**Six-axis robot arm with bowl gripper, for food kiosks**

**Who needs it**
- Operators of unattended kiosks that cook and serve bowl meals. The arm fetches bowls, carries them between stations and empties them. It also handles cups and lids.

**What it must do**
- Carry 20 kg, gripper included, with the centre of mass up to 100 mm ahead of the tool face and 80 mm off its axis.
- Reach 1.65 m from the waist's axis to the wrist's centre, all round.
- Move the three main axes at 150°/s or more. Move the three wrist axes at 300°/s, also all at once.
- Set a bowl down within 5 mm of its place, and turn one upside down.
- Grip cups and lids 55 to 60 mm wide, and sense whether one is there.

**What it must fit**
- Tool face to ISO 9409-1-40-4-M6.
- Paper bowl: 190 mm rim, 176 mm just below it, 148 mm foot, 70 mm deep.
- Floor with M16 anchors. What stands on the floor, plugs included, fits in 1,000 × 600 mm.
- A separate 400 V cabinet with the drives. Its floor cables end in a size 16B plug (32 poles and earth) and a 12-pole M23 plug.
- The tools' 24 V supply comes from the kiosk's roof, 2.69 m above the floor. It must follow the arm into every position.

**Conditions**
- Washed down daily; the arm is rated IP67.
- At most 400 kg in all.
- Staff can free a trapped person with the drives off.
- Positions are kept through three months without power.

**Business**
- 400 a year.
- A middle-priced machine: cost matters, but downtime costs the operator more.
- Processes and suppliers are open.

## Design

**What the stretched arm asks of its shoulder**

The worst load is the arm held out level. I split the reach into 150 mm from waist to shoulder, a 700 mm lower arm, a 115 mm rise at the elbow and a 795 mm forearm. Stretched, that gives 150 + 700 + √(795² + 115²) = 1,653 mm.

For the links I estimate 45 kg at 0.35 m from the shoulder, 33 kg at 0.70 m, 15 kg at 1.15 m, 7 kg at 1.50 m, and 6 kg of hose gear at 0.80 m. The payload's centre lies 185 mm beyond the wrist's centre, so it adds 20 kg at 1.69 m. The sum is 105 kg·m, or about 1,030 N·m. A 10 N·m motor through a 145.6:1 cycloidal reducer gives 1,456 N·m before losses, and I rate the joint at 1,220 N·m, just under what the reducer bears.

The elbow needs about 320 N·m, of which the payload is 20 × 9.81 × 0.988 = 194. A 4.5 N·m motor and 121:1 give 460 N·m rated. The waist lifts nothing, but it must swing some 155 kg·m². Its 1,800 N·m peak brings that to 175°/s in about 0.3 s.

The spare torque at the shoulder decides the materials. The 190 N·m left would be used up by 14 kg at 1.4 m. So the elbow's two housings, the forearm and the wrist's fork are cast in aluminium A356. Base and frame are cast iron, where weight does no harm, and the lower arm is ductile iron.

**One leg, and no rod beside it**

I could drive the elbow from the shoulder through a parallel rod. That would take 15 kg of motor and reducer off the elbow, worth 15 × 9.81 × 0.7 = 103 N·m. But the rod adds joints to wash and gets in the way when the elbow folds. The shoulder can carry the 15 kg, so the motor sits on the elbow's own axis.

The lower arm stands on one side only, and the upper arm swings past it in the waist's plane. The price is a twist of about 134 N·m, since some 81 kg hangs 169 mm beside the leg's middle. A box section 82 mm deep with 7 mm walls takes that easily, at about 1 MPa of shear. Even the shoulder's full 2,200 N·m peak would bend it at only about 20 MPa beside its windows, and ductile iron yields above 200.

**Keeping motors and wires out of the wrist**

Three 0.5 kW motors at the wrist would add 5.7 × 9.81 × 0.8 = 45 N·m to the elbow, and their cables would twist with every roll. I put them in the elbow housing instead. One turns the forearm through spur gears, 71.3:1. The other two drive a tube and a bar, one inside the other, then bevel gears in the wrist: 45.4:1 for the bend and 52.2:1 for the turn. No wire enters the forearm.

The payload asks 20 × 9.81 × 0.202 = 40 N·m of roll and bend, which are rated at 72 and 62. It asks 16 N·m of the turn, rated at 19. The turn motor must also follow roll and bend. With all three axes at 300°/s it runs at (50 × 27/16 + 50) × 55/14 × 55/45 + 50 = 695 rpm on the bar, times 103/16, or 4,475 rpm. Its limit is 4,500.

The cost is play. The wrist's gears are cut and case-hardened with unground flanks, so each spur mesh has 0.10 to 0.14 mm and each bevel pair is shimmed to 0.1 mm. On reversal the roll loses 0.14°, the bend 0.2° and the turn 0.35°.

**Two supplies that must not twist**

The arm's harness rises through the hollow waist reducer. If it simply twisted half a turn over the 234 mm there, its outer wires would stretch by 1.4% each time. So a steel carrier hangs from the frame through the tube and swings a clamp inside the base. Below it, 1.38 m of harness lies in a greased spiral that opens and closes.

The tools' supply already comes from above. I keep it outside, where it can be changed without opening a gearbox. A spring reel under the roof holds it taut, with its guide ring on the waist's axis, so the waist's turn draws no hose. On the elbow a sprung carriage takes up and pays out 227 mm for the wrist. The reel pulls well to one side of the rail, where a plain slide would jam, so the carriage rolls on ball blocks.

**Water, stops and freeing a person**

The waist's and the wrist's gears run behind fluoroelastomer lip seals. Lands that wash water reaches are hard-chromed, except on the tool flange, which is nickel-plated. A bulkhead with a resin-filled cable entry keeps the connector box dry.

The stops protect the castings. At the waist, 1,800 N·m on a 170 mm radius is 10.6 kN. That bends the 36 mm pin at about 240 MPa, below the yield of S355. A run-on at full speed bends the pin, which is then replaced. The pin pushes a sliding dog, so the full circle stays free.

Each motor has a spring brake, and six buttons on the base release them one by one. Without mains they would be dead, so a buffer unit in the cabinet feeds them 24 V from a battery of its own. The largest brake draws 0.6 A, which 1.2 Ah can give for more than an hour. A 2.4 Ah battery keeps the turn counts.

**Holding a paper bowl**

Two stainless bands close under the rim. The jaws open 32.5 mm each from there and keep 2.5 mm for the squeeze. Above them a small gripper closes two pins from a gap of 63 mm to 47 mm at their thickest part, with an optical sensor beside it.

**Making 400 a year**

This volume pays for patterns and core boxes but not for die-casting dies, so the big parts are sand castings, milled only at joints and seats. Brackets and sheet covers are laser-cut. The larger plastic covers are moulded in tools without slides. The small cowls are sintered nylon, which needs no tool.

The frame goes onto the base with its reducer already fitted, and is screwed down from below. Shoulder and lower arm follow. Upper arm and wrist are built on a bench. The harness is drawn in before the clamps and covers close, and hose and gripper come last. In service, oil and grease are changed through screw plugs, and marks show each axis's zero.

**Against the brief**

- Payload: met on paper for the main axes, with 1,030 of 1,220 N·m at the shoulder, the tightest of them. For the wrist it isn't shown. The turn needs 16 of 19 N·m, which leaves 3 for the hose, and the hose's pull on the wrist is not in these sums. Its spring gives 82 N as drawn and 264 N at the front stop, on a fitting whose cuff holds the hose about 160 mm off the turn's axis. That torque has to be worked out for each position; if it is too much, the spring must be softer or the wrist's drives stronger. A load test is to come after that.
- Reach: met, 1,653 mm of the 1,650 asked, with ±180° at the waist.
- Speed: met, 175°/s on the main axes against 150, and at least 360°/s singly in the wrist against 300. The combined 300°/s leaves almost no margin, at 4,475 of 4,500 rpm.
- Placing within 5 mm: to be tested. The wrist's play alone can move the rim by at most 1.8 + 1.2 + 0.6 = 3.6 mm. The main reducers' play and the arm's give under load must fit in the other 1.4 mm, and are still to be calculated.
- Upside-down bowl: the turn is there, the grip is to be tested. The wall tapers 14 mm in 70, so friction must exceed 0.2.
- Cups and lids: met for width, as the pins span 47 to 63 mm and 55 to 60 is asked; the sensing is to be tested.
- Tool face, bowl, anchors, plugs and 400 V: met, with a 50 mm spigot and four M6 on a 40 mm circle, bands rolled to the bowl's 176 mm, three M16 anchors, a 32-pole 16B and a 12-pole M23 socket, and 400 V motors.
- Floor space: met, 897 × 511 mm of 1,000 × 600.
- Mass: met, 300 of 400 kg by design. The finished arm may come nearer 323 kg and is to be weighed.
- IP67: to be tested. The gripper box is open at its slots and lies outside the rating. It gets the daily wash too, so its grippers and sensor are bought sealed to IP67, which may cost more.
- Freeing a person: missed, and to be tested once the kiosk can hold the arm. The buttons work with the drives and the mains off, but a released arm sinks under its own weight. Before the design is released, the kiosk needs a means to take the arm's weight before the shoulder's or elbow's brake is opened, and to raise the arm after. Where it takes hold in each position, and what part of the kiosk bears it, has to be worked out. Held at the elbow, the stretched arm pulls with 1,030 / 0.7 = 1,470 N.
- Memory: 2,400 mAh at 0.5 mA is 200 days, met if that draw is confirmed.
- Tool supply in every position: missed. Roll and turn can't both go to their ends the same way, the elbow folds right back only with the lower arm leaning forward, and low in front the hose can catch on the elbow. The controller bars these, with limits that are set on the first arm at creeping speed. A cure would mean a new route for the hose, so I ask the buyer: can the kiosk work without these positions?
- Cost: not costed, and open until castings, drives and reducers are priced.
- Downtime: not shown. How long the hose, the spiral and the wrist's gears last, and how quickly each is changed, must be established before release.

Three more weak spots remain. The spiral bends to about 40 mm at the waist's ends, which is all its cables allow; it depends on its grease, and its life is untested, so it needs an endurance run before the design is released. The gripper's plate meets the fork at 97 to 107° of bend, depending on the turn, so the bend's range ends at 95° both ways. With the lower arm far back, the hose carriage's rail could meet the waist motor. The controller keeps both pairs apart. The model still lacks the means to hold and raise a released arm, and any new route for the hose.

design.py (build123d, millimetres) builds the pieces and their assembly, and ends with product, the parts list, where each made piece names the folder of its shop programs. Its other words: bodies: what moves as one, the first standing still; joins: how the copies of a body hold; joints: a tree, each at 0 in the pose drawn; stops: copies that meet at the end of a range; couples: gears, screws, belts and cables; springs: their two ends; order: each copy with the way it comes from, and how far; show: about six seconds of the product at work; stands: false if it is held, hung or bolted down; mounted: what a wall, door or bench holds; yearly: how many are made in a year; spec: the ratings, loads, sizes and flows of such a product; turn: leaves its place by turning; drives: what moves each axis; tools: tool points with their payload; harnesses: wires and cables with their ends, holds and runs, cut to length; tolerances: datums, sizes and fits that matter, by piece. Part 1 of 6:

FILE: design.py
"""Six-axis kitchen arm, 20 kg at 1.65 m, with a bowl gripper and a hose retractor.

Each link has a frame of its own: x forward, y to the arm's left, z up, with the lower arm upright and the forearm level.
Castings are built in their link's frame, round pieces along z.
"""
import math
from bisect import bisect
from collections import namedtuple
from contextlib import contextmanager
from functools import cache
from itertools import accumulate

from build123d import *


X, Y, Z = Vector(1, 0, 0), Vector(0, 1, 0), Vector(0, 0, 1)
UP, DOWN = (Align.CENTER, Align.CENTER, Align.MIN), (Align.CENTER, Align.CENTER, Align.MAX)

# Holes: their mouths, the way they open, and their kind: drill, tap, tap through, ream, sunk (flat floor), ring (round a boss), seat (H7), lead (for an O-ring), countersink
Holes = namedtuple("Holes", "points out d depth kind cored pitch", defaults=("drill", 0, 0))
# Pocket: what is milled away between two corners; without a corner radius it is an open face
Pocket = namedtuple("Pocket", "low high out r", defaults=(0,))
# Round: the steps (diameter, length) of a turned piece's outside and bore, from z = 0 up
Round = namedtuple("Round", "outside bore chamfer", defaults=((), 0.5))
# Groove: turned into a piece's outside
Groove = namedtuple("Groove", "d start width")
# The shop can't grind flanks, so each mesh has the play that hardened teeth need. On the spurs' fixed centres it covers 0.03 of fits, 0.03 of run-out
# and 0.1% of growth; the bevels are shimmed to theirs at the tightest spot. On reversal roll, bend and turn lose 0.14, 0.2 and 0.35 degrees
BACKLASH = {0.8: 0.1, 1: 0.12, 1.25: 0.14, 2: 0.2}  # of a spur mesh, by module
BEVEL_BACKLASH = 0.1
Spur = namedtuple("Spur", "module teeth shift start width")
Bevel = namedtuple("Bevel", "module teeth mate shift width")
Bend = namedtuple("Bend", "x angle radius k", defaults=(0.38,))
Sheet = namedtuple("Sheet", "thickness bends", defaults=((),))
Motor = namedtuple("Motor", "side length flange pilot circle screw notch shaft reach")
Reducer = namedtuple("Reducer", "length hub body flange flange_from flange_to bore")


def polar(r, angle):
    return r * math.cos(math.radians(angle)), r * math.sin(math.radians(angle))


def on(point, way, turn=0):
    """A place whose z runs along way."""
    way = Vector(way).normalized()
    across = Y if abs(way.X) > 0.99 else (X - way * way.X).normalized()
    return Plane(point, across, way).location * Rot(0, 0, turn)


def ring(centre, way, d, count, first=0):
    """The points of a bolt circle."""
    return [(on(centre, way) * Pos(*polar(d / 2, first + 360 * k / count))).position for k in range(count)]


def pair(centre, way, pitch):
    return [Vector(centre) + Vector(way).normalized() * (side * pitch / 2) for side in (-1, 1)]


def shifted(points, by):
    return [Vector(p) + by for p in points]


# The bend ends 2 degrees before the gripper's plate can meet the fork
RANGES = {"waist": (-180, 180), "shoulder": (-95, 155), "elbow": (-180, 75), "roll": (-400, 400), "bend": (-95, 95), "turn": (-400, 400)}
POSE = {"waist": 96, "shoulder": -69, "elbow": 46, "roll": 0, "bend": 25, "turn": 0}
SHOULDER_X, SHOULDER_Z, ARM_LENGTH, FOREARM_Z, FOREARM_LENGTH, FLANGE_X = 150, 445, 700, 115, 795, 85

BASE = Rot(0, 0, 90)
FRAME = BASE * Rot(0, 0, POSE["waist"])
ARM = FRAME * Pos(SHOULDER_X, 0, SHOULDER_Z) * Rot(0, POSE["shoulder"], 0)
ELBOW = ARM * Pos(0, 0, ARM_LENGTH) * Rot(0, POSE["elbow"], 0)
FOREARM = ELBOW * Pos(0, 0, FOREARM_Z)
WRIST = FOREARM * Pos(FOREARM_LENGTH, 0, 0)
TILT = WRIST * Rot(0, POSE["bend"], 0)
TOOL = TILT * Pos(FLANGE_X, 0, 0)

# ---- Shop sizes and standards
DRAFT, STOCK, BLEND, SMALL_BLEND = 1.5, 3, 8, 5  # castings: degrees, machining allowance, fillets
K5, TIGHT, E7, SLIP, LEAD_IN = 0.01, 0.02, 0.03, 0.04, 0.5  # shafts in bearings, press fit, diamond pin's and pilot's clearance, chamfer of seats
SHIM, FLOAT, SQUEEZE = 0.5, 0.4, 0.8  # shims are picked from 0.2 to 0.8; end play of spur shafts; a flat gasket's height as fitted
PRESSURE_ANGLE, BEVEL_ROOT = 20, 1.12
PITCH = {3: 0.5, 4: 0.7, 5: 0.8, 6: 1, 8: 1.25, 10: 1.5, 12: 1.75, 16: 2}
CLEAR = {3: 3.4, 4: 4.5, 5: 5.5, 6: 6.6, 8: 9, 10: 11, 12: 13.5, 16: 18.5}
CAP_HEAD = {3: 5.5, 4: 7, 5: 8.5, 6: 10, 8: 13, 10: 16, 12: 18, 16: 24}  # ISO 4762
HEX_KEY = {3: 2.5, 4: 3, 5: 4, 6: 5, 8: 6, 10: 8, 12: 10, 16: 14}
KEYS = {12: (4, 4, 12), 15: (5, 5, 22), 19: (6, 6, 28), 20: (4, 4, 20), 24: (8, 7, 28)}  # DIN 6885 A, by shaft: wide, high, long
KEY_SEAT = {12: 2.5, 15: 3, 19: 3.5, 20: 1.8, 24: 4}  # depth by shaft; the hollow 20 takes a shallow seat
PLUG_THREAD, PLUG_PITCH, PLUG_SHANK, PLUG_RING, PLUG_SPOT = 12, 1.5, 12, 1.5, 22  # DIN 908, on a sealing ring to DIN 7603
PLUG_REACH = PLUG_SHANK - PLUG_RING
CLAMP_BLOCK, CLAMP_PITCH, CLAMP_GRIP = (50, 30, 36), 33, 29  # DIN 3015, group 3
CLAMP_CENTRE = CLAMP_BLOCK[2] / 2
ARM_BUNDLE, TRUNK_BUNDLE = 20, 25  # the harness along the arm, and through the waist
BEARINGS = {"626": (6, 19, 6), "6001": (12, 28, 8), "6002": (15, 32, 9), "6004": (20, 42, 12), "6901": (12, 24, 6), "7906": (30, 47, 9), "30202": (15, 35, 11.75),
            "61810": (50, 65, 7), "71914": (70, 100, 16)}
SEALS = {"Waist seal": (68, 85, 8), "Roll seal": (120, 140, 12), "Bend seal": (50, 58, 4), "Flange seal": (35, 47, 7), "Tube seal": (25, 35, 7), "Bar seal": (12, 16, 3)}
SHIMS = {"Gear shim": (15, 20), "Flange shim": (30, 35), "Bend shim": (50, 54)}


def plug_port(point, out, above, through):
    """Spot face and thread of an oil plug that seats at point."""
    return [Holes([Vector(point) + out * above], out, PLUG_SPOT, above, "sunk"), Holes([Vector(point)], out, PLUG_THREAD, through, "tap through", pitch=PLUG_PITCH)]


def witness(point, out):
    """A drilled spot. At the zero of an axis it lines up with its mate across the joint, well within half a turn of the motor."""
    return Holes([Vector(point) + out], out, 3, 3)


def clamp_taps(place):
    return Holes([(place * Pos(side * CLAMP_PITCH / 2, 0, 0)).position for side in (-1, 1)], place.z_axis.direction, 6, 13, "tap")


def ring_step(point, out, bore, cored):
    """The step for an O-ring between two faces, which squeezes it by a quarter."""
    return Holes([Vector(point)], out, bore + 2 * CORD, 0.75 * CORD, "sunk", cored)


RING_LEAD, RING_FLARE = 1.2, 0.7  # long, wide: 30 degrees, and wider than the ring stands proud of its pilot


def ring_lead(points, out, bore):
    """The cone that leads a motor's O-ring into its bore."""
    return Holes(points, out, bore, RING_LEAD, "lead")


# Two steel posts, sunk into the base, carry the waist's stop dog
POST_D, POST_SUNK, POST_NECK, POST_GRIP = 20, 16, 12, 22.5
STOP_POST = Round([(POST_D - SLIP, POST_SUNK + POST_NECK), (26, 3)], [(CLEAR[8], POST_GRIP), (14.5, 8.5)])


def post_seats(points, out, play=0):
    """Seats and tapped holes of stop posts."""
    return [Holes(points, out, POST_D, POST_SUNK - play, "seat"), Holes(shifted(points, -out * (POST_SUNK - play)), out, 8, 14.5, "tap")]


# ---- Bought drives
MAIN_MOTOR = Motor(130, 278, 14, 110, 145, 8, 41, 24, 45)
ELBOW_MOTOR = Motor(100, 190, 12, 95, 115, 8, 32, 19, 45)
WRIST_MOTOR = Motor(60, 150, 8, 50, 70, 5, 19, 14, 25)
PILOT_HEIGHT, CORD = 6, 2  # motor pilots, O-rings
CROSS_PIN_Z, INPUT_GRIP = 12, 18  # the pin through a wrist motor's shaft; under the screw that holds an input gear on its motor
WAIST_REDUCER = Reducer(72, 176, 212, 250, 30, 50, 88)
SHOULDER_REDUCER = Reducer(80, 160, 186, 221, 22, 40, 42)
ELBOW_REDUCER = Reducer(70, 125, 151, 183, 20, 36, 34)
# bolt circles of case and output: diameter, count, thread
WAIST_CASE, WAIST_OUTPUT = (233, 12, 10), (132, 9, 12)
SHOULDER_CASE, SHOULDER_OUTPUT = (204, 12, 10), (130, 12, 12)
ELBOW_CASE, ELBOW_OUTPUT = (168, 12, 8), (100, 8, 10)
WAIST_RATIO, SHOULDER_RATIO, ELBOW_RATIO = 60, 145.6, 121
CASE_WALL = 13  # round a reducer's output
WAIST_DRAIN = Holes([(0, -WAIST_REDUCER.hub / 2 - CASE_WALL, 15)], -Y, PLUG_THREAD, CASE_WALL + 1, "tap through", pitch=PLUG_PITCH)  # at the foot of the case, under the skirt

# ---- Base
BASE_UNDER, BASE_TOP, BASE_SEAT, BASE_CEILING = 7, 123, 132, 107
BASE_FOOT_R, BASE_TOP_R, BASE_WALL = 213, 195, 14
BOX_REAR, BOX_HALF, BOX_TOP = -374, 167, 170
FEET, FOOT_R, FOOT_TOP = [(246, 0), (-130, 225), (-130, -225)], 30.5, 36
STOP_X, STOP_FLOOR, STOP_SWING, DOG_R, DOG_POSTS = 170, 126, 14, 126, 26  # the waist's stop dog: mm, mm, degrees, mm, degrees
GASKET_SHEET = Sheet(2)
GASKET, FLOOR_BOLT = SQUEEZE * GASKET_SHEET.thickness, FOOT_TOP + 3
# A bulkhead keeps the connector box dry; what runs down the cable tube drains through the base cover
BULKHEAD_X, BULKHEAD_WALL, DRAINS = -165, 16, [(-80, 0), (120, 0)]
# The trunk passes it in a cast resin plug, which a split gland squeezes, and off the middle, where its spiral starts
ENTRY_Y, ENTRY_Z, ENTRY_SIZE, ENTRY_PITCH, ENTRY_WINDOW, POTTING_D = -108, 54, (58, 58, 21), (46, 46), 38, 38
# Round the dry box the screws of both 4 mm plates stand 63 apart at most, so that the gaskets are squeezed all along
BOX_SCREWS = [(BULKHEAD_X + BULKHEAD_WALL / 2, y) for y in (55, 110)] + [(-121, 166), (-179, 160), (-236, 160), (-293, 160), (-350, 160), (-367, 110), (-367, 55)]
COVER_TAPS = Holes([(*polar(206, a), BASE_UNDER) for a in (-100, -60, -20, 20, 60, 100)] + [(BOX_SCREWS[k][0], 0, BASE_UNDER) for k in (0, -1)]
                   + [(x, s * y, BASE_UNDER) for x, y in BOX_SCREWS for s in (-1, 1)], -Z, 4, 8, "tap")
PLATE_TAPS = Holes([(BOX_REAR, s * y, z) for s in (-1, 1) for y, z in ((148, 89), *((y, z) for y in (30, 89, 148) for z in (26, 152)))], -X, 5, 8, "tap")
POINTER_HOLE = Holes([(0, 134, STOP_FLOOR)], Z, 6, 11, "ream")  # for the pin that points into the frame's witness notch at the waist's zero
PANEL_TAPS = Holes([(x, y, BOX_TOP) for x in (-350, -296) for y in (-140, 140)], Z, 5, 12, "tap")
LABEL_AT, LABEL_SIZE = (-232, 95), (58, 54)
LABEL_TAPS = Holes(pair((*LABEL_AT, BOX_TOP), Y, 42), Z, 3, 6, "tap")
DOG_SEATS = post_seats([(*polar(DOG_R, 180 + s * DOG_POSTS), STOP_FLOOR) for s in (-1, 1)], Z, 0.6)
WAIST_BOLTS = Holes(ring((0, 0, BASE_CEILING + 2), Z, *WAIST_OUTPUT[:2]), -Z, CLEAR[12], 30)
WAIST_DOWEL = Holes([(-WAIST_OUTPUT[0] / 2, 0, BASE_SEAT)], Z, 8, 11, "ream")
ENTRY_TAPS = Holes([(BULKHEAD_X, ENTRY_Y + s * ENTRY_PITCH[0] / 2, ENTRY_Z + t * ENTRY_PITCH[1] / 2) for s in (-1, 1) for t in (-1, 1)], -X, 4, 10.5, "tap")
EARTH_TAP = Holes([(BULKHEAD_X, 84, ENTRY_Z)], -X, 5, 10.5, "tap")
EARTH_BAR, EARTH_BAR_Y, EARTH_BAR_PITCH, EARTH_WAYS = (88, 10, 12), 10, 78, [8 * (k - 3.5) for k in range(8)]
EARTH_BAR_TAPS = Holes(pair((BULKHEAD_X, EARTH_BAR_Y, ENTRY_Z), Y, EARTH_BAR_PITCH), -X, 4, 10.5, "tap")
FOOT_SPOTS = Holes([(x, y, FOOT_TOP + STOCK + 1) for x, y in FEET], Z, 36, STOCK + 1, "sunk")
FOOT_HOLES = Holes([(x, y, FOOT_TOP) for x, y in FEET], Z, CLEAR[16], FOOT_TOP)
PANEL_WINDOW = (-356, -300, 100, 11)  # x from and to, half width, corner radius
# Under the guard, four more screws along each side of the window keep the panel's rib down on its gasket
RIB_TAPS = Holes([(x, 63 * (k - 1.5), BOX_TOP) for x in (PANEL_WINDOW[0] - 12.5, PANEL_WINDOW[1] + 12.5) for k in range(4)], Z, 3, 7, "tap")
BASE_CUTS = [
    *(Pocket((x - 28, y - 28, -STOCK), (x + 28, y + 28, 0), -Z, 11) for x, y in FEET),
    Holes([(0, 0, BASE_UNDER - STOCK)], -Z, 2 * BASE_FOOT_R + 6, STOCK, "sunk", 2 * (BASE_FOOT_R - BASE_WALL) - 2),
    Pocket((BOX_REAR - 12, -BOX_HALF - 4, BASE_UNDER - STOCK), (-110, BOX_HALF + 4, BASE_UNDER), -Z, 11),
    *(Pocket((BOX_REAR - 24, -BOX_HALF - 12, low), (BOX_REAR, BOX_HALF + 12, high), out, 11) for low, high, out in ((0, 92, -Z), (86, BOX_TOP + STOCK, Z))),
    Pocket((BULKHEAD_X - 26, -148, BASE_UNDER), (BULKHEAD_X, 110, 86), -Z, 11),
    Holes(shifted(WAIST_BOLTS.points, -Z * 3), -Z, 22, 3, "sunk"), COVER_TAPS,
    Holes([(x, y, 0) for x, y in FEET], -Z, 25, 10, "seat"),  # guide sleeves
    Holes([(0, 0, BASE_SEAT + 4 + STOCK)], Z, 206, STOCK, "sunk", 56),
    Holes([(0, 0, BASE_SEAT + 4)], Z, WAIST_REDUCER.hub, 4, "seat", 56),
    Holes([(0, 0, BASE_SEAT)], Z, 96, 4, "seat", 56), Holes([(0, 0, BASE_SEAT - 4)], Z, 64, 23, "sunk", 56), WAIST_DOWEL,
    Holes(shifted(DOG_SEATS[0].points, Z * STOCK), Z, 44, STOCK, "sunk"), *DOG_SEATS, Holes(shifted(POINTER_HOLE.points, Z * STOCK), Z, 26, STOCK, "sunk"), POINTER_HOLE,
    Pocket((BOX_REAR - 8, -BOX_HALF, BOX_TOP), (-100, BOX_HALF, BOX_TOP + STOCK), Z, 11),
    Pocket((PANEL_WINDOW[0], -PANEL_WINDOW[2], BOX_TOP - 19), (*PANEL_WINDOW[1:3], BOX_TOP), Z, PANEL_WINDOW[3]), PANEL_TAPS, RIB_TAPS, LABEL_TAPS]
PLATE_WINDOW = (276, 106, 11)
PLATE_X, PLATE_SIZE, PLATE_Z = BOX_REAR - GASKET, (312, 146), 89  # the connector plate's inner face
POWER_AT, SIGNAL_AT, BATTERY_AT, BOARD_AT = (82, -24), (118, 28), (72, 28), (-50, 0)  # on the plate, from its middle
POWER_PITCH, SIGNAL_PITCH, BATTERY_PITCH = (103, 32), (20, 20), 40
POWER_CUTOUT = (82, 35)  # this and the pitch are those of a size 16B bulkhead housing, EN 175301-801
MEASURE_BOARD, MEASURE_PITCH, BOARD_THICKNESS, STANDOFF = (160, 96), (150, 86), 1.6, 10
BRAKE_BOARD, BRAKE_PITCH, BRAKE_AT, BUTTON_PITCH = (48, 180), (36, 168), (-328, 0, 160), 26
PANEL_FRONT, PANEL_CORNER, PANEL_REAR, PANEL_HEIGHT = -275, -400, -420, 10
# The tube's flange lies under the waist reducer, and its collar is sealed in the reducer's bore
CABLE_TUBE = Round([(96 - SLIP, 3.8), (WAIST_REDUCER.bore - 2 * SLIP, 9.2), (SEALS["Waist seal"][0], 167)], [(62, 180)], 1)
TUBE_GROOVE = Groove(WAIST_REDUCER.bore - 1.5 * CORD, 7, 2.8)

# ---- Frame
SKIRT_Z, SKIRT_R, DECK_Z, DECK_R = 158, 141, 305, 124
CHAMBER_R, CHAMBER_TOP = 107, 290
GUTTER = (-39, -27, 296.5)  # x from and to, floor: it lets water off the waist seal
WAIST_MOTOR_AT, PLATFORM_UNDER = Vector(-150, 0, 312), 250
DRUM_R, DRUM_LEFT, DRUM_RIGHT, WEB_LEFT, WEB_RIGHT = 126, 35, -80, -50, -76
HUB_Y = -120  # the output faces of shoulder and elbow reducer
SHOULDER = Vector(SHOULDER_X, 0, SHOULDER_Z)
NECK = [(46, 290), (46, SHOULDER_Z), (272, SHOULDER_Z - 20), (236, 274), (120, 228)]
NECK_ROOM = [(62, 270), (95, 270), (95, 302), (218, 302), (218, 336), (62, 336)]  # cored out, above the stop pin's socket
WEB = [(-62, 290), (-62, 440), (-22, 470), (-22, 568), (SHOULDER_X - 10, 568), (SHOULDER_X - 10, 290)]
LIFTING_EYE, LIFTING_EYE_D = (14, 530), 32
WEB_RIB, WEB_BOSS = [(56, 503), (46, 513), (-36, 433), (-26, 423)], (-38, 422)  # the rib runs from the drum to the boss
# The shoulder's stop: a ductile pin in the lower arm meets a damper on one of two solid posts. It bears the drive's 14.7 kN at 280 MPa.
# A run-on at full speed and load (some 700 J) bends it by 22 degrees under 31 to 50 kN, half of what posts and sockets bear, and it is then replaced
SHOULDER_STOP_R, DAMPER_D, DAMPER_HEIGHT, DAMPER_PAST = 150, 54, 20, 17  # the last: degrees beyond the range
DAMPER_POST_D, DAMPER_POST_SUNK, DAMPER_NECK, DAMPER_POST_HEAD = 30, 28, 15, 36
DAMPER_POST = Round([(DAMPER_POST_D + 2 * TIGHT, DAMPER_POST_SUNK + DAMPER_NECK), (DAMPER_POST_HEAD, 3)], (), 1)
DAMPER_SEATS = Holes([SHOULDER + Vector(x, DRUM_RIGHT, z) for z, x in (polar(SHOULDER_STOP_R, end + math.copysign(DAMPER_PAST, end)) for end in RANGES["shoulder"])],
                     -Y, DAMPER_POST_D, DAMPER_POST_SUNK, "seat")
WAIST_CASE_TAPS = Holes(ring((0, 0, BASE_SEAT + WAIST_REDUCER.flange_to), Z, *WAIST_CASE[:2], 15), -Z, 10, 22, "tap")
SHOULDER_CASE_TAPS = Holes(ring(SHOULDER + Y * DRUM_RIGHT, Y, *SHOULDER_CASE[:2], 15), -Y, 10, 20, "tap")
WAIST_MOTOR_TAPS = Holes(ring(WAIST_MOTOR_AT, Z, MAIN_MOTOR.circle, 4, 45), Z, 8, 13.5, "tap")
SHOULDER_MOTOR_TAPS = Holes(ring(SHOULDER, Y, MAIN_MOTOR.circle, 4, 45), Y, 8, 19, "tap")
# The stop pins of waist and elbow are solid, ductile and deeply seated. They bear the drive's peak torque elastically (1100 of 1600 N m at the waist, 910 of 1300 at the elbow);
# a run-on at full speed bends them, before their sockets give
STOP_PIN_D, PIN_SUNK, STOP_PIN_AT, PIN_BOSS = 36, 54, Vector(STOP_X, 0, 237), 38
STOP_PIN, PIN_GROOVE = Round([(STOP_PIN_D - SLIP, PIN_SUNK + 109)], (), 1), Groove(32, 10, 9)
STOP_PIN_TAP = Holes([STOP_PIN_AT + Vector(0, PIN_BOSS, PIN_SUNK - PIN_GROOVE.start - PIN_GROOVE.width / 2)], Y, 8, 21, "tap through")  # for the set screw in the pin's groove
SHOULDER_PLUGS = Holes(pair(SHOULDER, Z, 154), Y, PLUG_THREAD, 36, "tap through", pitch=PLUG_PITCH)  # fill and drain, beside the motor
FRAME_MARKS = [witness((0, SKIRT_R, SKIRT_Z + 22), Y), witness(SHOULDER + Vector(0, DRUM_RIGHT + 7, DRUM_R - 2), Z)]
FRAME_PLUGS = [(-15, 122, 237), (-67, 108, 212)]
# Spare threads for a cell's own cable clips: two in the web, the lower in a small boss, and one in the side of the motor's platform
CLIP_BOSS, CLIP_BOSS_D, CLIP_BOSS_HEIGHT = (-2, 427), 20, 4
CLIP_TAPS = [Holes([(60, WEB_LEFT, 550), (CLIP_BOSS[0], WEB_LEFT + CLIP_BOSS_HEIGHT, CLIP_BOSS[1])], Y, 8, 12, "tap"), Holes([(WAIST_MOTOR_AT.X, 70, 287)], Y, 6, 8, "tap")]
FILL_PLUG = (-55, 70, 302)  # above the centre wheel
REAR_CLAMP = on((-186, 0, 238), -Z)
UPPER_BRACKET = Plane((0, 127, 276), Z, Y).location
LOWER_BRACKET = Plane((12, -138, 278), (1, 0, -1), -Y).location
BRACKET_HOLES = [(12, -16), (12, 16)]
UPPER_SHEET, LOWER_SHEET = Sheet(6, [Bend(78, -90, 6)]), Sheet(6, [Bend(36, 90, 6)])
UPPER_LENGTH, LOWER_LENGTH, BRACKET_WIDTH = 150, 148, 56
UPPER_TAPS, LOWER_TAPS = (Holes([(b * Pos(*p)).position for p in BRACKET_HOLES], b.z_axis.direction, 6, 12, "tap") for b in (UPPER_BRACKET, LOWER_BRACKET))
# The trunk's carrier hangs from the deck through the cable tube, and swings the upper end of the spiral in the base over the turns that lie on the cover
TRUNK_PAD, TRUNK_PAD_D, TRUNK_STRIP, TRUNK_CLAMP_R, TRUNK_FOOT_Z = Vector(-52, 0, 311), 32, (36, 6), 95, 77
TRUNK_PAD_TAPS = Holes(pair(TRUNK_PAD, Y, 16), Z, 6, 12, "tap")
FRAME_CUTS = [
    Holes([(0, 0, SKIRT_Z - 7)], -Z, 2 * SKIRT_R + 6, 7, "sunk", WAIST_REDUCER.flange - 2 * STOCK),
    Holes([(0, 0, SKIRT_Z)], -Z, WAIST_REDUCER.flange + 1, 24, "sunk", WAIST_REDUCER.body - 2 * STOCK),
    Holes([(0, 0, SKIRT_Z + 24)], -Z, WAIST_REDUCER.body, 24, "seat", WAIST_REDUCER.body - 2 * STOCK), WAIST_CASE_TAPS,
    Holes([(0, 0, CHAMBER_TOP)], -Z, SEALS["Waist seal"][1], 8, "seat", 64), Holes([(0, 0, CHAMBER_TOP + 8)], -Z, 72, 10, "sunk", 64),
    Holes([STOP_PIN_AT - Z * 6], -Z, 44, 6, "sunk"), Holes([STOP_PIN_AT], -Z, STOP_PIN_D, PIN_SUNK, "seat"),
    Pocket((-224, -28, 232), (-151, 28, 238), -Z, 11), clamp_taps(REAR_CLAMP),
    Pocket(WAIST_MOTOR_AT - Vector(74, 74, 0), WAIST_MOTOR_AT + Vector(74, 74, 6), Z, 11),
    Holes([WAIST_MOTOR_AT], Z, MAIN_MOTOR.pilot, 50, "seat", 100), ring_lead([WAIST_MOTOR_AT], Z, MAIN_MOTOR.pilot), WAIST_MOTOR_TAPS, *plug_port(FILL_PLUG, Z, 4, 13),
    Holes([TRUNK_PAD + Z * STOCK], Z, TRUNK_PAD_D + 4, STOCK, "sunk"), TRUNK_PAD_TAPS,
    Holes([SHOULDER + Y * (DRUM_RIGHT - STOCK)], -Y, 2 * DRUM_R, STOCK, "sunk", 176),
    Holes([SHOULDER + Y * DRUM_RIGHT], -Y, SHOULDER_REDUCER.body, 44, "seat", 100), SHOULDER_CASE_TAPS,
    Holes(shifted(DAMPER_SEATS.points, -Y * STOCK), -Y, DAMPER_D + 6, STOCK, "sunk"), DAMPER_SEATS,
    Holes([(LOWER_BRACKET * Pos(18, 0, STOCK)).position], -Y, 76, STOCK, "sunk"), LOWER_TAPS,
    Holes([SHOULDER + Y * STOCK], Y, 176, STOCK, "sunk", 100), Holes([SHOULDER], Y, MAIN_MOTOR.pilot, 37, "seat", 100), ring_lead([SHOULDER], Y, MAIN_MOTOR.pilot),
    SHOULDER_MOTOR_TAPS, SHOULDER_PLUGS,
    Pocket((-52, 127, 262), (62, 136, 312), Y, 7), UPPER_TAPS,
    *plug_port(FRAME_PLUGS[0], Y, 20, 19), *plug_port(FRAME_PLUGS[1], Y, 22, 32),
    Holes([(0, SKIRT_R + 1, SKIRT_Z + 6)], Y, 24, 18, "sunk")]  # witness notch
CENTRE_TEETH, WAIST_TEETH = Spur(2, 102, 0, 0, 16), Spur(2, 48, 0, 0, 20)
CENTRE_WHEEL, CENTRE_WHEEL_Z, CENTRE_BOLTS = Round([(208, 16)], [(84, 8), (170, 8)]), 270, (100, 6, 6)
WAIST_PINION = Round([(100, 20), (44, 16)], [(24 + TIGHT, 36)])

# ---- Lower arm: rows of (height, half width), between two faces
ARM_ROWS = [(-110, 110), (40, 107), (130, 96), (380, 80), (540, 76), (640, 82), (786, 86)]
ARM_INNER, ARM_OUTER, ARM_WALL, ARM_FULLNESS = -128, -210, 7, 5
ARM_MIDDLE, CAP_Y = (ARM_INNER + ARM_OUTER) / 2, -212
ARM_ROOM = [(116, 97), (130, 96), (380, 80), (540, 76), (590, 78)]
# height, radius of boss and pocket, reducer, its bolt circle
ARM_HUBS = [(0, 104, 90, SHOULDER_REDUCER, SHOULDER_OUTPUT), (ARM_LENGTH, 81, 67, ELBOW_REDUCER, ELBOW_OUTPUT)]
HUB_FLOOR, HUB_RING = -140, 54
WINDOW_INNER, WINDOW_R = (455, 76, 44), 15  # height, long, wide
OUTER_WINDOWS = [(315, 100, 50), (470, 100, 50)]  # the harness goes in at the first and out at the second
LINER_RIM, LINER_SUNK = 4, 2  # the rebate in which the inner window's liner lies flush
LINER_HALF = Vector(WINDOW_INNER[2] / 2 + LINER_RIM, LINER_SUNK, WINDOW_INNER[1] / 2 + LINER_RIM)
LINER_REBATE = Pocket(*(Vector(0, ARM_INNER, WINDOW_INNER[0]) + LINER_HALF * s for s in (-1, 1)), Y, WINDOW_R + LINER_RIM)
ARM_BOLTS = [Holes(ring((0, HUB_FLOOR, z), Y, *circle[:2]), -Y, CLEAR[circle[2]], 28) for z, _, _, _, circle in ARM_HUBS]
HUB_PLUGS = Holes([(0, HUB_FLOOR - STOCK, z) for z, *_ in ARM_HUBS], -Y, PLUG_THREAD, 18, "tap through", pitch=PLUG_PITCH)  # to grease the reducers
CAP_TAPS = [Holes(ring((0, CAP_Y, z), Y, 2 * pocket + 12, 4, 45), -Y, 5, 10, "tap") for z, _, pocket, _, _ in ARM_HUBS]
BUFFER_D, BUFFER_HEIGHT, BUFFER_STUD = 40, 20, 14  # solid polyurethane, with 9 of stroke before the elbow's pin meets the casting
BUFFER_TAPS = [Holes([(s * 70, ARM_MIDDLE, 618)], X * s, 8, BUFFER_STUD + 2, "tap") for s in (1, -1)]
# The shoulder's pin is pressed into a solid bridge across the hollow, behind a relief in which it can bend; a drift reaches it from outside
SHOULDER_PIN_D, SHOULDER_PIN_SUNK, PIN_RELIEF, PIN_BRIDGE = 30, 54, (44, 12), 60
SHOULDER_PIN_AT = Vector(0, ARM_INNER - PIN_RELIEF[1], SHOULDER_STOP_R)
SHOULDER_PIN = Round([(SHOULDER_PIN_D + 2 * TIGHT, SHOULDER_PIN_SUNK + DRUM_RIGHT - 3 - SHOULDER_PIN_AT.Y)], (), 1)
DRIFT_HOLE = Holes([(0, ARM_OUTER - 1, SHOULDER_STOP_R)], -Y, 12, 18)
# A drain in each corner of the hollow: one of them is lowest however the arm leans
ARM_DRAINS = Holes([(s * x, ARM_OUTER, z) for x, z in ((83, 123), (64, 583)) for s in (-1, 1)], -Y, 12, ARM_MIDDLE - ARM_OUTER - 8, "sunk")
COWL_TAPS = Holes([p for z, *_ in OUTER_WINDOWS for p in pair((0, ARM_OUTER, z), X, 76)], -Y, 5, ARM_WALL + 1, "tap through")
ARM_MARKS = [witness((0, ARM_INNER, 118), Y), witness((0, ARM_INNER, ARM_LENGTH - 106), Y)]
ARM_CLAMPS = [on((0, CAP_Y, z), -Y) for z in (200, 575)]
ARM_CUTS = [
    *(cut for z, boss, _, reducer, _ in ARM_HUBS for cut in (
        Holes([(0, HUB_Y + 4 + STOCK, z)], Y, 2 * boss + 4, STOCK, "sunk", 48), Holes([(0, HUB_Y + 4, z)], Y, reducer.hub, 4, "seat", 48),
        ring_step((0, HUB_Y, z), Y, HUB_RING, 48))),
    LINER_REBATE,
    Holes([SHOULDER_PIN_AT + Y * (PIN_RELIEF[1] + 1)], Y, PIN_RELIEF[0], PIN_RELIEF[1] + 1, "sunk"), Holes([SHOULDER_PIN_AT], Y, SHOULDER_PIN_D, SHOULDER_PIN_SUNK, "seat"),
    *(cut for z, boss, pocket, _, bolts in ARM_HUBS for cut in (
        Holes([(0, CAP_Y - STOCK, z)], -Y, 2 * boss + 4, STOCK, "sunk", 2 * pocket - 2), Holes([(0, HUB_FLOOR - STOCK, z)], -Y, bolts[0] + 24, STOCK, "ring", bolts[0] - 24))),
    *CAP_TAPS, Holes([at.position - Y * STOCK for at in ARM_CLAMPS], -Y, 68, STOCK, "sunk"), *map(clamp_taps, ARM_CLAMPS), ARM_DRAINS,
    *(cut for tap in BUFFER_TAPS for cut in (Holes(shifted(tap.points, tap.out * 14), tap.out, BUFFER_D + 8, 14, "sunk"), tap))]

# ---- Elbow: rows of (x, y from, y to, z from, z to, corner radius)
SEAM_X, WALL_X, SPLIT_X, NOSE_X = 20, 103, 127, 275
HOUSE_RIGHT, HOUSE_LEFT, HOUSE_TOP, COVER_WALL = -86, 106, 239, 3
HOUSE_ROWS = [(SEAM_X - STOCK, -85, 105, -90, 238, 45), (84, -83, 103, -88, 236, 45), (SPLIT_X + STOCK, -82, 102, -4, 235, 45)]
HOUSE_ROOM = [(SEAM_X - STOCK - 1, -79, 98, -83, 232, 38), (80, -77, 96, -81, 230, 38), (WALL_X + STOCK, -76, 95, -33, 229, 38)]
# The rear cover is faceted: the last size of its rows is that of the corners' chamfers
COVER_ROWS = [(SEAM_X, -85, 105, -90, 238, 27), (-128, -77, 103, -82, 221, 20), (-138, -67, 93, -72, 211, 14)]
COVER_EARS, EAR_THICKNESS, CREASE_R = [(-76, 229), (96, 229), (60, -96), (0, -96)], 4, 5
COVER_EAR_HOLE = 6  # round an M5, with room for the moulding's scatter in shrinkage
# The elbow motor stands out sideways through a notch in housing and cover, under a faceted cap
MOTOR_NOTCH, COVER_NOTCH_X = 53, -108
MOTOR_CAP_PLAN = [(84, -68), (84, 62), (-102, 74), (-126, 30), (-126, -30), (-102, -68)]  # x, z at the rim
MOTOR_CAP_SHOULDER = [(52, 40), (52, 98), (-60, 58), (-60, 40)]
MOTOR_CAP_HEIGHTS, MOTOR_CAP_WALL, MOTOR_CAP_DRAFT = (74, 26), 2.5, 3  # the heights: of cap and shoulder
MOTOR_CAP_CREASE, MOTOR_CAP_SLOPE = 23, 23  # x where the front facet starts, and its angle
MOTOR_CAP_TAPS = Holes([(66, HOUSE_LEFT, 75), (54, HOUSE_LEFT, -78)], Y, 5, 11, "tap")
SHROUD_R, SHROUD_END, SHROUD_STEP, CUP_R, CUP_END = 100, -122, -54, 84, -20  # round the elbow reducer
# A haunch round the drum's front half carries the upper arm: it joins the drum to the floor, the front wall and the stop pin's boss
HAUNCH = [(0, HOUSE_RIGHT), (280, HOUSE_RIGHT), (280, -52), (2 * CUP_R, -24), (0, -24)]  # diameter, y
# The elbow motor is screwed to a cast wall. Its face and pilot are cut in one set-up with the reducer's seat
ELBOW_MOTOR_Y, MOTOR_WALL = -28, 18
MOTOR_FACE = Holes([Y * CUP_END], Y, 142, CUP_END - ELBOW_MOTOR_Y, "sunk")
ELBOW_MOTOR_TAPS = Holes(ring(Y * ELBOW_MOTOR_Y, Y, ELBOW_MOTOR.circle, 4, 45), Y, 8, MOTOR_WALL, "tap through")
ELBOW_PLUG = Holes([(-61, ELBOW_MOTOR_Y, 0)], Y, PLUG_THREAD, MOTOR_WALL, "tap through", pitch=PLUG_PITCH)  # lets the old grease out
BELL_ROWS = [(SPLIT_X - STOCK, -82, 102, -4, 235, 45), (164, -80, 100, 4, 231, 47), (180, -76, 92, 18, 218, 55)]
NOSE_R = (88, 78)
INLET_AT, INLET_D = Vector(116, -8, -64), 30  # where the harness enters
ELBOW_PIN_AT, ELBOW_PIN_D, ELBOW_PIN_SUNK = Vector(106, HOUSE_RIGHT, 82), 30, 64
ELBOW_PIN_BOSS = ELBOW_PIN_AT + Vector(-3, 6, -4)
ELBOW_PIN = Round([(ELBOW_PIN_D + 2 * TIGHT, ELBOW_PIN_SUNK + 104)], (), 1)
ELBOW_CLAMP = on((151, HOUSE_RIGHT, 40), -Y)
# A bracket holds the harness out past the lower arm, in the wedge that the arm never sweeps
ELBOW_BRACKET = Plane((152, HOUSE_RIGHT, 140), Z, -Y).location
ELBOW_BRACKET_TAPS = Holes([(ELBOW_BRACKET * Pos(*p)).position for p in BRACKET_HOLES], -Y, 6, 12, "tap")


def centres(a, b):
    return a.module * (a.teeth + b.teeth) / 2


# The wrist's gears in the elbow. In all, roll has 71.3 to 1, bend 45.4 and turn 52.2
SHORT_TEETH, MIDDLE_TEETH, LONG_TEETH = Spur(0.8, 16, 0.3, 20, 10), Spur(0.8, 12, 0.3, 20, 20), Spur(0.8, 12, 0.3, 20, 31)
INPUT_TEETH, BEND_TEETH, TURN_TEETH = Spur(0.8, 107, -0.3, 6, 8), Spur(0.8, 128, -0.3, 0, 8), Spur(0.8, 103, -0.3, 6, 8)
COUNTER_TEETH, ROLL_TEETH = Spur(1.25, 13, 0.3, 42, 20), Spur(1.25, 104, -0.3, 0, 16)


def tip(gear):
    return gear.module * (gear.teeth + 2 + 2 * gear.shift)


ROLL_AXIS = Vector(0, 0, FOREARM_Z)
COUNTER_AXIS = ROLL_AXIS + Vector(0, *polar(centres(COUNTER_TEETH, ROLL_TEETH), 55))
MOTOR_AXES = {"roll": COUNTER_AXIS + Vector(0, *polar(centres(LONG_TEETH, INPUT_TEETH), 154)),
              "bend": ROLL_AXIS + Vector(0, *polar(centres(MIDDLE_TEETH, BEND_TEETH), -10)),
              "turn": ROLL_AXIS + Vector(0, *polar(centres(SHORT_TEETH, TURN_TEETH), 158))}
# The roll's and the bend's pinion mesh far from their motors, so their tips run in bearings: one in the roll housing, one in a dowelled bracket.
# Each motor settles on its pinion's tip, within the pilot's play, before its screws are tightened
TIP_JOURNAL, TIP_BEARINGS_X = [(7.6, 1), (BEARINGS["626"][0] - K5, 6.5)], {"roll": 160, "bend": 149}
SHORT_PINION, MIDDLE_PINION, LONG_PINION = (Round([(8 - TIGHT, 20), (tip(t), t.width), *end], (), 0.3)
                                            for t, end in ((SHORT_TEETH, []), (MIDDLE_TEETH, TIP_JOURNAL), (LONG_TEETH, TIP_JOURNAL)))
TIP_SHEET, TIP_EYE_R, TIP_FOOT_AT, TIP_FOOT = Sheet(8), 14, Vector(0, 78, 114), (12, 38)
TIP_FLOOR = TIP_FOOT_AT + X * (TIP_BEARINGS_X["bend"] + TIP_SHEET.thickness)
TIP_TAPS, TIP_DOWELS = Holes(pair(TIP_FLOOR, Z, 11), -X, 5, 10, "tap"), Holes(pair(TIP_FLOOR, Z, 28), -X, 4, 9, "ream")


def tip_seat(point, out):
    _, d, width = BEARINGS["626"]
    return [Holes([point], out, d - K5, width, "seat"), Holes([point - out * width], out, 14, 2.5, "sunk")]


PINION_HOLE = Holes([(4, 0, CROSS_PIN_Z + LONG_TEETH.start - WRIST_MOTOR.reach)], X, 3, 8)
INPUT_WHEEL, TURN_WHEEL = (Round([(16.8, 1), (24, 5), (tip(t), 8)], [(12 - TIGHT, 14)], 0.3) for t in (INPUT_TEETH, TURN_TEETH))
BEND_WHEEL = Round([(tip(BEND_TEETH), 8), (32, 32), (26.8, 1)], [(20 - TIGHT, 41)], 0.3)  # pressed on cold, like the tube gear, against the tube's other end
COUNTERSHAFT = Round([(12 + K5, 42), (tip(COUNTER_TEETH), 20), (13.6, 1), (12 - K5, 8)], (), 0.3)  # its tip slides into a blind bearing
COUNTER_SPACER = Round([(16, 20)], [(12.2, 20)], 0.3)
ROLL_WHEEL = Round([(tip(ROLL_TEETH), 16), (42 - SLIP, 4)], [(72, 7), (35, 13)])
JOURNAL = Round([(70, 11), (66.8, 4), (70 + K5, 57), (79, 4), (120, 25), (70 - SLIP, 5)], [(42, 16 + FLOAT), (35, 9 - FLOAT), (33, 81)], 1)
BAR_SEAL_Z = 485.5  # a lip seal in the tube's ground mouth runs on the bar's ground end, and keeps the wrist's oil in
BEND_TUBE = Round([(20 + K5, 53), (25, 12), (27, 374), (25, 12), (20 + K5, 38)], [(14, BAR_SEAL_Z), (SEALS["Bar seal"][1], 3.5)], 0.3)
TURN_BAR = Round([(12 + K5, 22), (13, 484), (12 + K5, 21.5), (12 - TIGHT, 8.5)], (), 0.15)  # its tip slides into the wrist
REAR_BEARINGS_X, BEND_WHEEL_X, ROLL_WHEEL_X, JOURNAL_X = 115, 139, 160, 176
ROLL_BEARINGS_X, ROLL_SEAL_X = (189, 232), 262
ROLL_BOLTS, FOREARM_BOLTS = (55, 8, 6), (98, 8, 8)
GEAR_ROOM = [(ROLL_AXIS, 71, 178), (COUNTER_AXIS, 45, 160), (COUNTER_AXIS, 17, 178), (MOTOR_AXES["roll"], 17, 161)]  # axis, radius, end
BELL_SCREWS = [(82, 215), (91, 85), (66, 18), (-44, 15), (-72, 180), (-38, 219)]  # y, z
BELL_SCALLOPS = [(2.4, 1.8), (2, 0), (0, 0), (0, 0), (-3, 0), (0, 0)]  # three of the counterbores are opened to the side
BELL_TAPS = Holes([(SPLIT_X, y, z) for y, z in BELL_SCREWS], X, 8, 16, "tap")
BELL_DOWELS, BELL_GRIP, BELL_SHOULDER = [(SPLIT_X, 12, 18), (SPLIT_X, -54, 200)], 21, 56
ELBOW_CASE_TAPS = Holes(ring((0, HUB_Y + ELBOW_REDUCER.flange_to, 0), Y, *ELBOW_CASE[:2], 15), -Y, 8, 22, "tap")
WRIST_MOTOR_TAPS = Holes([p for axis in MOTOR_AXES.values() for p in ring(axis + X * WALL_X, X, WRIST_MOTOR.circle, 4, 45)], -X, 5, 9.5, "tap")
# Each wrist motor stands on a raised land, which is faced and chamfered through its bore, in the bore's set-up
MOTOR_LANDS = Holes(shifted(MOTOR_AXES.values(), X * (WALL_X - STOCK)), -X, WRIST_MOTOR.side + 2, STOCK, "sunk")
WRIST_LEADS, ELBOW_LEAD = ring_lead(shifted(MOTOR_AXES.values(), X * WALL_X), -X, WRIST_MOTOR.pilot), ring_lead([Y * ELBOW_MOTOR_Y], Y, ELBOW_MOTOR.pilot)
REAR_COVER_TAPS = Holes([(SEAM_X, y, z) for y, z in COVER_EARS], -X, 5, 12, "tap")
HOUSE_MARK, BELL_MARK = witness((0, SHROUD_END + 6, -SHROUD_R), -Z), witness(ROLL_AXIS + Vector(NOSE_X - 6, 0, NOSE_R[1] + 1), Z)
RAIL_Y = 40
SIDE_TAPS = Holes([(112, HOUSE_LEFT, z) for z in (140, 176)], Y, 6, 12, "tap")
TOP_TAPS = Holes(pair((113, RAIL_Y, HOUSE_TOP), Y, 62), Z, 6, 12, "tap")
HOUSE_CUTS = [
    Pocket((SPLIT_X, -86, -12), (SPLIT_X + STOCK, 110, 243), X), BELL_TAPS, Holes(BELL_DOWELS, X, 6, 9, "ream"),
    Holes([ROLL_AXIS + X * SPLIT_X, COUNTER_AXIS + X * SPLIT_X], X, 28, SPLIT_X - REAR_BEARINGS_X, "seat"),
    Holes([ROLL_AXIS + X * REAR_BEARINGS_X, COUNTER_AXIS + X * REAR_BEARINGS_X], X, 22, 1, "sunk"),
    Holes([axis + X * SPLIT_X for axis in MOTOR_AXES.values()], X, WRIST_MOTOR.pilot, SPLIT_X - WALL_X + STOCK + 1, "seat"),
    Holes([INLET_AT + X * STOCK], X, 48, STOCK, "sunk"), Holes([INLET_AT], X, INLET_D, 38, "sunk"),
    Holes(shifted(WRIST_MOTOR_TAPS.points, -X * STOCK), -X, 14, STOCK, "sunk"),
    Pocket((SEAM_X - STOCK, -96, SHROUD_R + 1), (SEAM_X, 126, 250), -X, 11), Pocket((SEAM_X - STOCK, CUP_END + 1, -112), (SEAM_X, 126, 124), -X, 11),
    Holes([(0, SHROUD_END - STOCK, 0)], -Y, 2 * SHROUD_R + 4, STOCK, "sunk", 180), Holes([(0, SHROUD_END, 0)], -Y, 187, 38, "sunk", 144),
    Holes([(0, SHROUD_END + 38, 0)], -Y, ELBOW_REDUCER.body, 56 - MOTOR_WALL, "seat", 88), ELBOW_CASE_TAPS,
    Holes([Y * (ELBOW_MOTOR_Y - MOTOR_WALL)], -Y, ELBOW_MOTOR.pilot, MOTOR_WALL + STOCK + 1, "seat", 88),
    *(taps._replace(points=shifted(taps.points, -Y * MOTOR_WALL), out=-Y) for taps in (ELBOW_MOTOR_TAPS, ELBOW_PLUG)),
    Holes([ELBOW_PIN_AT - Y * STOCK], -Y, 42, STOCK, "sunk"), Holes([ELBOW_PIN_AT], -Y, ELBOW_PIN_D, ELBOW_PIN_SUNK, "seat"),
    *(Pocket((x0, *low), (x1, *high), out, 11) for x0, x1, out in ((70, SPLIT_X + STOCK, X), (SEAM_X - STOCK, 74, -X))
      for low, high in (((HOUSE_LEFT, -102), (HOUSE_LEFT + 24, 204)), ((-16, HOUSE_TOP), (96, HOUSE_TOP + 24))))]
HOUSE_TAPS = [WRIST_MOTOR_TAPS, REAR_COVER_TAPS, SIDE_TAPS, TOP_TAPS, MOTOR_CAP_TAPS]
BELL_PLUG, BELL_DRAIN = (140, 97, 172), (148, 97, 50)  # the first lies behind the input wheel, and takes a measured fill
BELL_SINKS = [Holes([(SPLIT_X + BELL_SHOULDER, y + u, z + v)], X, 16 + 2 * math.hypot(u, v), BELL_SHOULDER - BELL_GRIP, "sunk") for (y, z), (u, v) in zip(BELL_SCREWS, BELL_SCALLOPS)]
BELL_HOLES = Holes(shifted(BELL_TAPS.points, -X * STOCK), -X, CLEAR[8], BELL_SHOULDER + STOCK)
BELL_HOLDING = Holes(BELL_HOLES.points[1::2], -X, 14, STOCK + 6, "sunk")  # for the heads of the screws that hold it while its joint face is cut
LOCKNUT_RELIEF = Holes([ROLL_AXIS + Vector(178, 0, -57)], -X, 26, 9, "sunk")  # the forearm is turned until a short hex key reaches its locknut's radial screw here

BELL_CUTS = [
    Pocket((SPLIT_X - STOCK, -92, -6), (SPLIT_X, 104, 237), -X), Holes(BELL_DOWELS, -X, 6, 9, "ream"),
    Holes([COUNTER_AXIS + X * 178], -X, 28 - K5, 8 + FLOAT, "seat"), Holes([COUNTER_AXIS + X * (186 + FLOAT)], -X, 22, 1, "sunk"),
    Holes([MOTOR_AXES["roll"] + X * (TIP_BEARINGS_X["roll"] - STOCK)], -X, 28, STOCK, "sunk"), *tip_seat(MOTOR_AXES["roll"] + X * TIP_BEARINGS_X["roll"], -X),
    Pocket(TIP_FOOT_AT + (SPLIT_X, -20, -TIP_FOOT[1] / 2 - 1), TIP_FLOOR + (0, TIP_FOOT[0] / 2 + 1, TIP_FOOT[1] / 2 + 1), -X, 6.5), TIP_TAPS, TIP_DOWELS,
    Holes([ROLL_AXIS + X * 178], -X, 100 - 2 * TIGHT, ROLL_BEARINGS_X[0] + 16 - 178, "seat", 90), LOCKNUT_RELIEF,
    Holes([ROLL_AXIS + X * (NOSE_X + STOCK)], X, 164, STOCK, "sunk", 120), Holes([ROLL_AXIS + X * NOSE_X], X, 140, NOSE_X - ROLL_SEAL_X, "seat", 120),
    Holes([ROLL_AXIS + X * ROLL_SEAL_X], X, 126, 13, "sunk", 90), Holes([ROLL_AXIS + X * (ROLL_SEAL_X - 13)], X, 100 - 2 * TIGHT, ROLL_SEAL_X - 13 - ROLL_BEARINGS_X[1], "seat", 90),
    Pocket((118, HOUSE_RIGHT - 6, 14), (206, HOUSE_RIGHT, 174), -Y), clamp_taps(ELBOW_CLAMP), ELBOW_BRACKET_TAPS, *plug_port(BELL_PLUG, Y, 6, 12),
    Holes([BELL_DRAIN], Y, PLUG_THREAD - PLUG_PITCH, 84), *plug_port(BELL_DRAIN, Y, 6, 12)]

# ---- Forearm and wrist: rows of (x, half width, half height, fullness)
FOREARM_FROM, FOREARM_TO, FORK_HALF = 277, 602, 84
FOREARM_ROWS = [(FOREARM_FROM - STOCK, 73, 73, 2), (292, 71.5, 71.5, 2), (312, 64, 64, 2), (338, 55, 55, 2), (420, 52, 52, 2), (540, 49, 48, 2),
                (566, 55, 50, 2.2), (592, FORK_HALF - 3, 58, 3.2), (FOREARM_TO + STOCK, FORK_HALF, 60, 3.6)]
FOREARM_FLATS = [(348, 48), (364, 54.5), (576, 48.5)]  # x, half width: the flat for the maker's name on each side
FOREARM_ROOM = [(60, 270), (60, 306), (94, 330), (82, 540), (70, 562), (30, 578), (30, 610)]  # diameter, x
FORK_REAR = FOREARM_TO - FOREARM_LENGTH
FORK_R, FORK_GAP, FORK_SIDE, COVER_SEAM = 66, 34, 74, -92
FORK_ROWS = [(x, FORK_HALF, high, fullness) for x, high, fullness in ((FORK_REAR - STOCK, 60, 3.6), (-150, 60, 4), (COVER_SEAM, 62, 6), (-30, 65.5, 8), (FORK_R, FORK_R, 8))]
FORK_THROAT = [(-39, 0), (-80, 70)]  # x, z: room for the tilt housing's swing
WRIST_BOLTS, WRIST_DOWELS, WRIST_GRIP = [(y, z) for y in (-50, 50) for z in (-41, 41)], [(0, -52), (0, 52)], 16
PINION_Y, FORK_FLOOR, PINION_BEARING_X = 50, -152, -58
BEND_BEARING_Y, CROWN_FLOOR, TRANSFER_ROOM = 40, 48, 29.5  # the last: round a pinion's axis, for its spur gear
PINION_ROOM = [(0, 30.5, 13), (13, 29, 3.5), (16.5, 27, 3.5), (20, 24.5, 3.5)]  # from the front bearing on: start, diameter, depth
PAD_X, PAD_TOP = 388, 55
FOREARM_MARK, FORK_MARK = witness((FOREARM_FROM + 6, 0, 74), Z), witness((FORK_R, -FORK_GAP - 6, 0), X)
FOREARM_TAPS = Holes(ring((FOREARM_FROM, 0, 0), X, *FOREARM_BOLTS[:2]), -X, 8, 17, "tap")
FOREARM_CUTS = [
    Pocket((FOREARM_FROM - STOCK - 1, -78, -78), (FOREARM_FROM, 78, 78), -X), Holes([(FOREARM_FROM, 0, 0)], -X, 70, 6, "seat", 60), FOREARM_TAPS,
    Pocket((FOREARM_TO, -FORK_HALF - 2, -62), (FOREARM_TO + STOCK + 1, FORK_HALF + 2, 62), X), Holes([(FOREARM_TO, 0, 0)], X, 42, 12, "seat", 30), Holes([(FOREARM_TO - 12, 0, 0)], X, 35, 9, "seat", 30),
    Holes([(FOREARM_TO, y, z) for y, z in WRIST_BOLTS], X, CLEAR[8], WRIST_GRIP + 1), Holes([(FOREARM_TO, y, z) for y, z in WRIST_DOWELS], X, 6, 9, "ream"),
    *(Pocket((545, min(s * 38, s * 88), min(t * 33, t * 60)), (FOREARM_TO - WRIST_GRIP, max(s * 38, s * 88), max(t * 33, t * 60)), Z * t, 4.5) for t in (1, -1) for s in (1, -1)),
    Pocket((PAD_X - 32, -22, PAD_TOP), (PAD_X + 32, 22, PAD_TOP + STOCK), Z, 11), Holes(pair((PAD_X, 0, PAD_TOP), X, 22), Z, 6, 10, "tap")]
FORK_TAPS = Holes([(FORK_REAR, y, z) for y, z in WRIST_BOLTS], -X, 8, 22, "tap")
# Four screws stand close round each taper bearing's cup, and take 1.6 kN of thrust and preload between them
RETAINER_TAPS = Holes([p for centre in pair(X * FORK_FLOOR, Y, 2 * PINION_Y) for p in ring(centre, X, 46, 4, 45)], -X, 4, 11, "tap")
WRIST_COVER_HOLES = [polar(56.5, a) for a in (-95, -32, 32, 95)] + [(-80, -42), (-80, 42)]
WRIST_COVER_TAPS = [Holes([(x, s * FORK_SIDE, z) for x, z in WRIST_COVER_HOLES], Y * s, 4, 9, "tap") for s in (1, -1)]
WRIST_GASKET_SHEET = Sheet(1)
WRIST_COVER_R, WRIST_COVER_HEIGHT, WRIST_GASKET, CROWN_ROOM = 62, 9, SQUEEZE * WRIST_GASKET_SHEET.thickness, 104
MARK_X, MARK_Y, MARK_SIZE = -118, FORK_HALF, (20, 42)
# Each plug stands over its gear's hub, beside the teeth. With the forearm rolled a quarter turn, one fills and one drains
FORK_PLUGS = [((x, s * (FORK_HALF + 3), 0), Y * s) for x, s in ((-162, 1), (-176, -1))]
MARK_TAPS = Holes(pair((MARK_X, MARK_Y, 0), Z, 24), Y, 3, 7, "tap")
FORK_CUTS = [
    Pocket((FORK_REAR - STOCK - 1, -FORK_HALF - 2, -62), (FORK_REAR, FORK_HALF + 2, 62), -X),
    Pocket((FORK_REAR, -PINION_Y - TRANSFER_ROOM, -TRANSFER_ROOM), (FORK_FLOOR, PINION_Y + TRANSFER_ROOM, TRANSFER_ROOM), -X, 20),
    Holes(pair((FORK_FLOOR, 0, 0), Y, 2 * PINION_Y), -X, BEARINGS["30202"][1], PINION_BEARING_X - FORK_FLOOR, "seat"),
    *(Holes(pair((PINION_BEARING_X + start, 0, 0), Y, 2 * PINION_Y), -X, d, depth, "sunk") for start, d, depth in PINION_ROOM),
    Holes([(FORK_FLOOR, 0, 0)], -X, 28, 8, "seat"), Holes([(FORK_FLOOR + 8, 0, 0)], -X, 22, 1, "sunk"),
    FORK_TAPS, Holes([(FORK_REAR, y, z) for y, z in WRIST_DOWELS], -X, 6, 9, "ream"),
    *(cut for s, taps in zip((1, -1), WRIST_COVER_TAPS) for cut in (
        Pocket((COVER_SEAM, min(s * FORK_SIDE, s * 90), -80), (80, max(s * FORK_SIDE, s * 90), 80), Y * s, 11),
        Holes([Y * (s * FORK_SIDE)], Y * s, CROWN_ROOM, FORK_SIDE - CROWN_FLOOR, "sunk"), Holes([Y * (s * CROWN_FLOOR)], Y * s, 65 - TIGHT, CROWN_FLOOR - BEND_BEARING_Y, "seat"),
        Holes([Y * (s * BEND_BEARING_Y)], Y * s, 58, 7, "seat"), taps)),
    Pocket((MARK_X - 15, MARK_Y, -26), (MARK_X + 15, MARK_Y + 4, 26), Y, 7), MARK_TAPS, *(cut for at, out in FORK_PLUGS for cut in plug_port(at, out, 4, 10))]
# The gears in the wrist. As the wrist goes onto the forearm, the bend gear passes the bar gear 0.3 clear
TUBE_TEETH, BEND_GEAR_TEETH, BAR_TEETH, TURN_GEAR_TEETH = Spur(1, 48, 0.8, 13, 10), Spur(1, 52, -0.8, 18 - SHIM, 10), Spur(1, 45, 0, 0, 10), Spur(1, 55, 0, 4 - SHIM, 10)
TUBE_GEAR = Round([(26.8, 1), (32, 12), (tip(TUBE_TEETH), 10)], [(20 - TIGHT, 23)], 0.3)
BAR_GEAR = Round([(tip(BAR_TEETH), 10), (20, 3 - FLOAT), (16.8, 1)], [(12 - TIGHT, 14 - FLOAT)], 0.3)
BEVEL_SHAFT, GEAR_HUB, SHAFT_NUT = 15, 26, (14, 21, 5)  # the nut: M14 x 1, across flats, high
BEND_GEAR, TURN_GEAR = (Round([(GEAR_HUB, t.start), (tip(t), t.width), (GEAR_HUB, 22 - SHIM - t.start)], [(BEVEL_SHAFT, 32 - SHIM)], 0.3) for t in (BEND_GEAR_TEETH, TURN_GEAR_TEETH))
# With a face load factor of 1.5 the bend pair's flanks bear 1190 MPa at the rated torque, of 1500 without end, and 1650 at the peak, of 2400 for short spells.
# The flange pair's bear 1180 and 1700
PINION_TEETH, CROWN_TEETH = Bevel(1.85, 14, 55, 0.3, 16), Bevel(1.85, 55, 14, -0.3, 16)
IDLER_TEETH, FLANGE_TEETH = Bevel(1.9, 16, 27, 0.2, 10), Bevel(1.9, 27, 16, -0.2, 10)
NUT_END = [(SHAFT_NUT[0] - 1.6, 2), (SHAFT_NUT[0], 7)]  # relief and thread
PINION_BACK, IDLER_BACK, IDLER_BEARING, IDLER_TAIL, CROWN_HUB, CROWN_WEB, CROWN_BACK = 51, 28, 31, -30, 40, 62, 70  # from the cones' apex and the wrist's centre
PINION_SHANK = Round([(20, -PINION_BEARING_X - PINION_BACK - SHIM), (BEVEL_SHAFT + K5, 124 + SHIM), *NUT_END], (), 0.3)
PINION_HEEL = 30  # the tips are turned off, to pass the front bearing's shoulder
# The idler's teeth lie between its bearings: its tail crosses in front of the flange wheel, into the bend hub
IDLER_SHANK = Round([(20, IDLER_BEARING - IDLER_BACK - SHIM), (BEVEL_SHAFT + K5, CROWN_BACK - 2 - IDLER_BEARING + SHIM), *NUT_END], (), 0.3)
TAIL_D, PINION_KEY_Z, IDLER_KEY_Z = 14, 168, 52
PINION_SPAN = PINION_BEARING_X - FORK_FLOOR - 2 * BEARINGS["30202"][2]
PINION_SPACER = Round([(20, PINION_SPAN)], [(BEVEL_SHAFT + 0.2, PINION_SPAN)], 0.3)  # faced to the length that preloads the two taper roller bearings
TILT_HALF, TILT_R, TILT_FRONT, TILT_BORE, TILT_FLOOR = 32, 32, 64, 55, 8
HUB_SPIGOT, TRUNNION_SPIGOT = 28, 35
BEND_HUB = Round([(HUB_SPIGOT - SLIP, 2), (50 + K5, 15 + SHIM), (54, 15 - 2 * SHIM)], [(BEARINGS["6901"][1], 6 + FLOAT), (20, 4 - FLOAT), (GEAR_HUB, 22 - SHIM)])
TRUNNION = Round([(TRUNNION_SPIGOT - SLIP, 3), (50 + K5, 15 + SHIM), (54, 4 - SHIM)], [(BEARINGS["6002"][1] - TIGHT, 11), (GEAR_HUB + 2, 11)])
HUB_BOLTS, TRUNNION_BOLTS = [polar(19, 60 + 48 * k) for k in range(6)], (42, 4, 4)  # the hub's screws leave a gap beside the flange wheel
HUB_TAPS = Holes([(x, TILT_HALF, z) for x, z in HUB_BOLTS], Y, 6, 14, "tap")
TRUNNION_TAPS = Holes(ring(-Y * TILT_HALF, Y, *TRUNNION_BOLTS[:2], 45), -Y, 4, 8, "tap")
CAP_SCREWS = [(y, z) for y in (-24.5, 24.5) for z in (-24.5, 24.5)]
FLANGE_CAP_TAPS = Holes([(TILT_FRONT, y, z) for y, z in CAP_SCREWS], X, 5, 12, "tap")
CAP_RING = TILT_BORE + 1
TILT_CUTS = [ring_step(X * TILT_FRONT, X, CAP_RING, 0), Holes([X * (TILT_FRONT - 0.75 * CORD)], X, TILT_BORE, TILT_FRONT - 0.75 * CORD - TILT_FLOOR, "seat"), FLANGE_CAP_TAPS,
             Holes([Y * TILT_HALF], Y, HUB_SPIGOT, 3, "seat"), Holes([Y * (TILT_HALF - 3)], Y, 20, 44), HUB_TAPS,
             Holes([-Y * TILT_HALF], -Y, TRUNNION_SPIGOT, 18, "seat"), TRUNNION_TAPS]
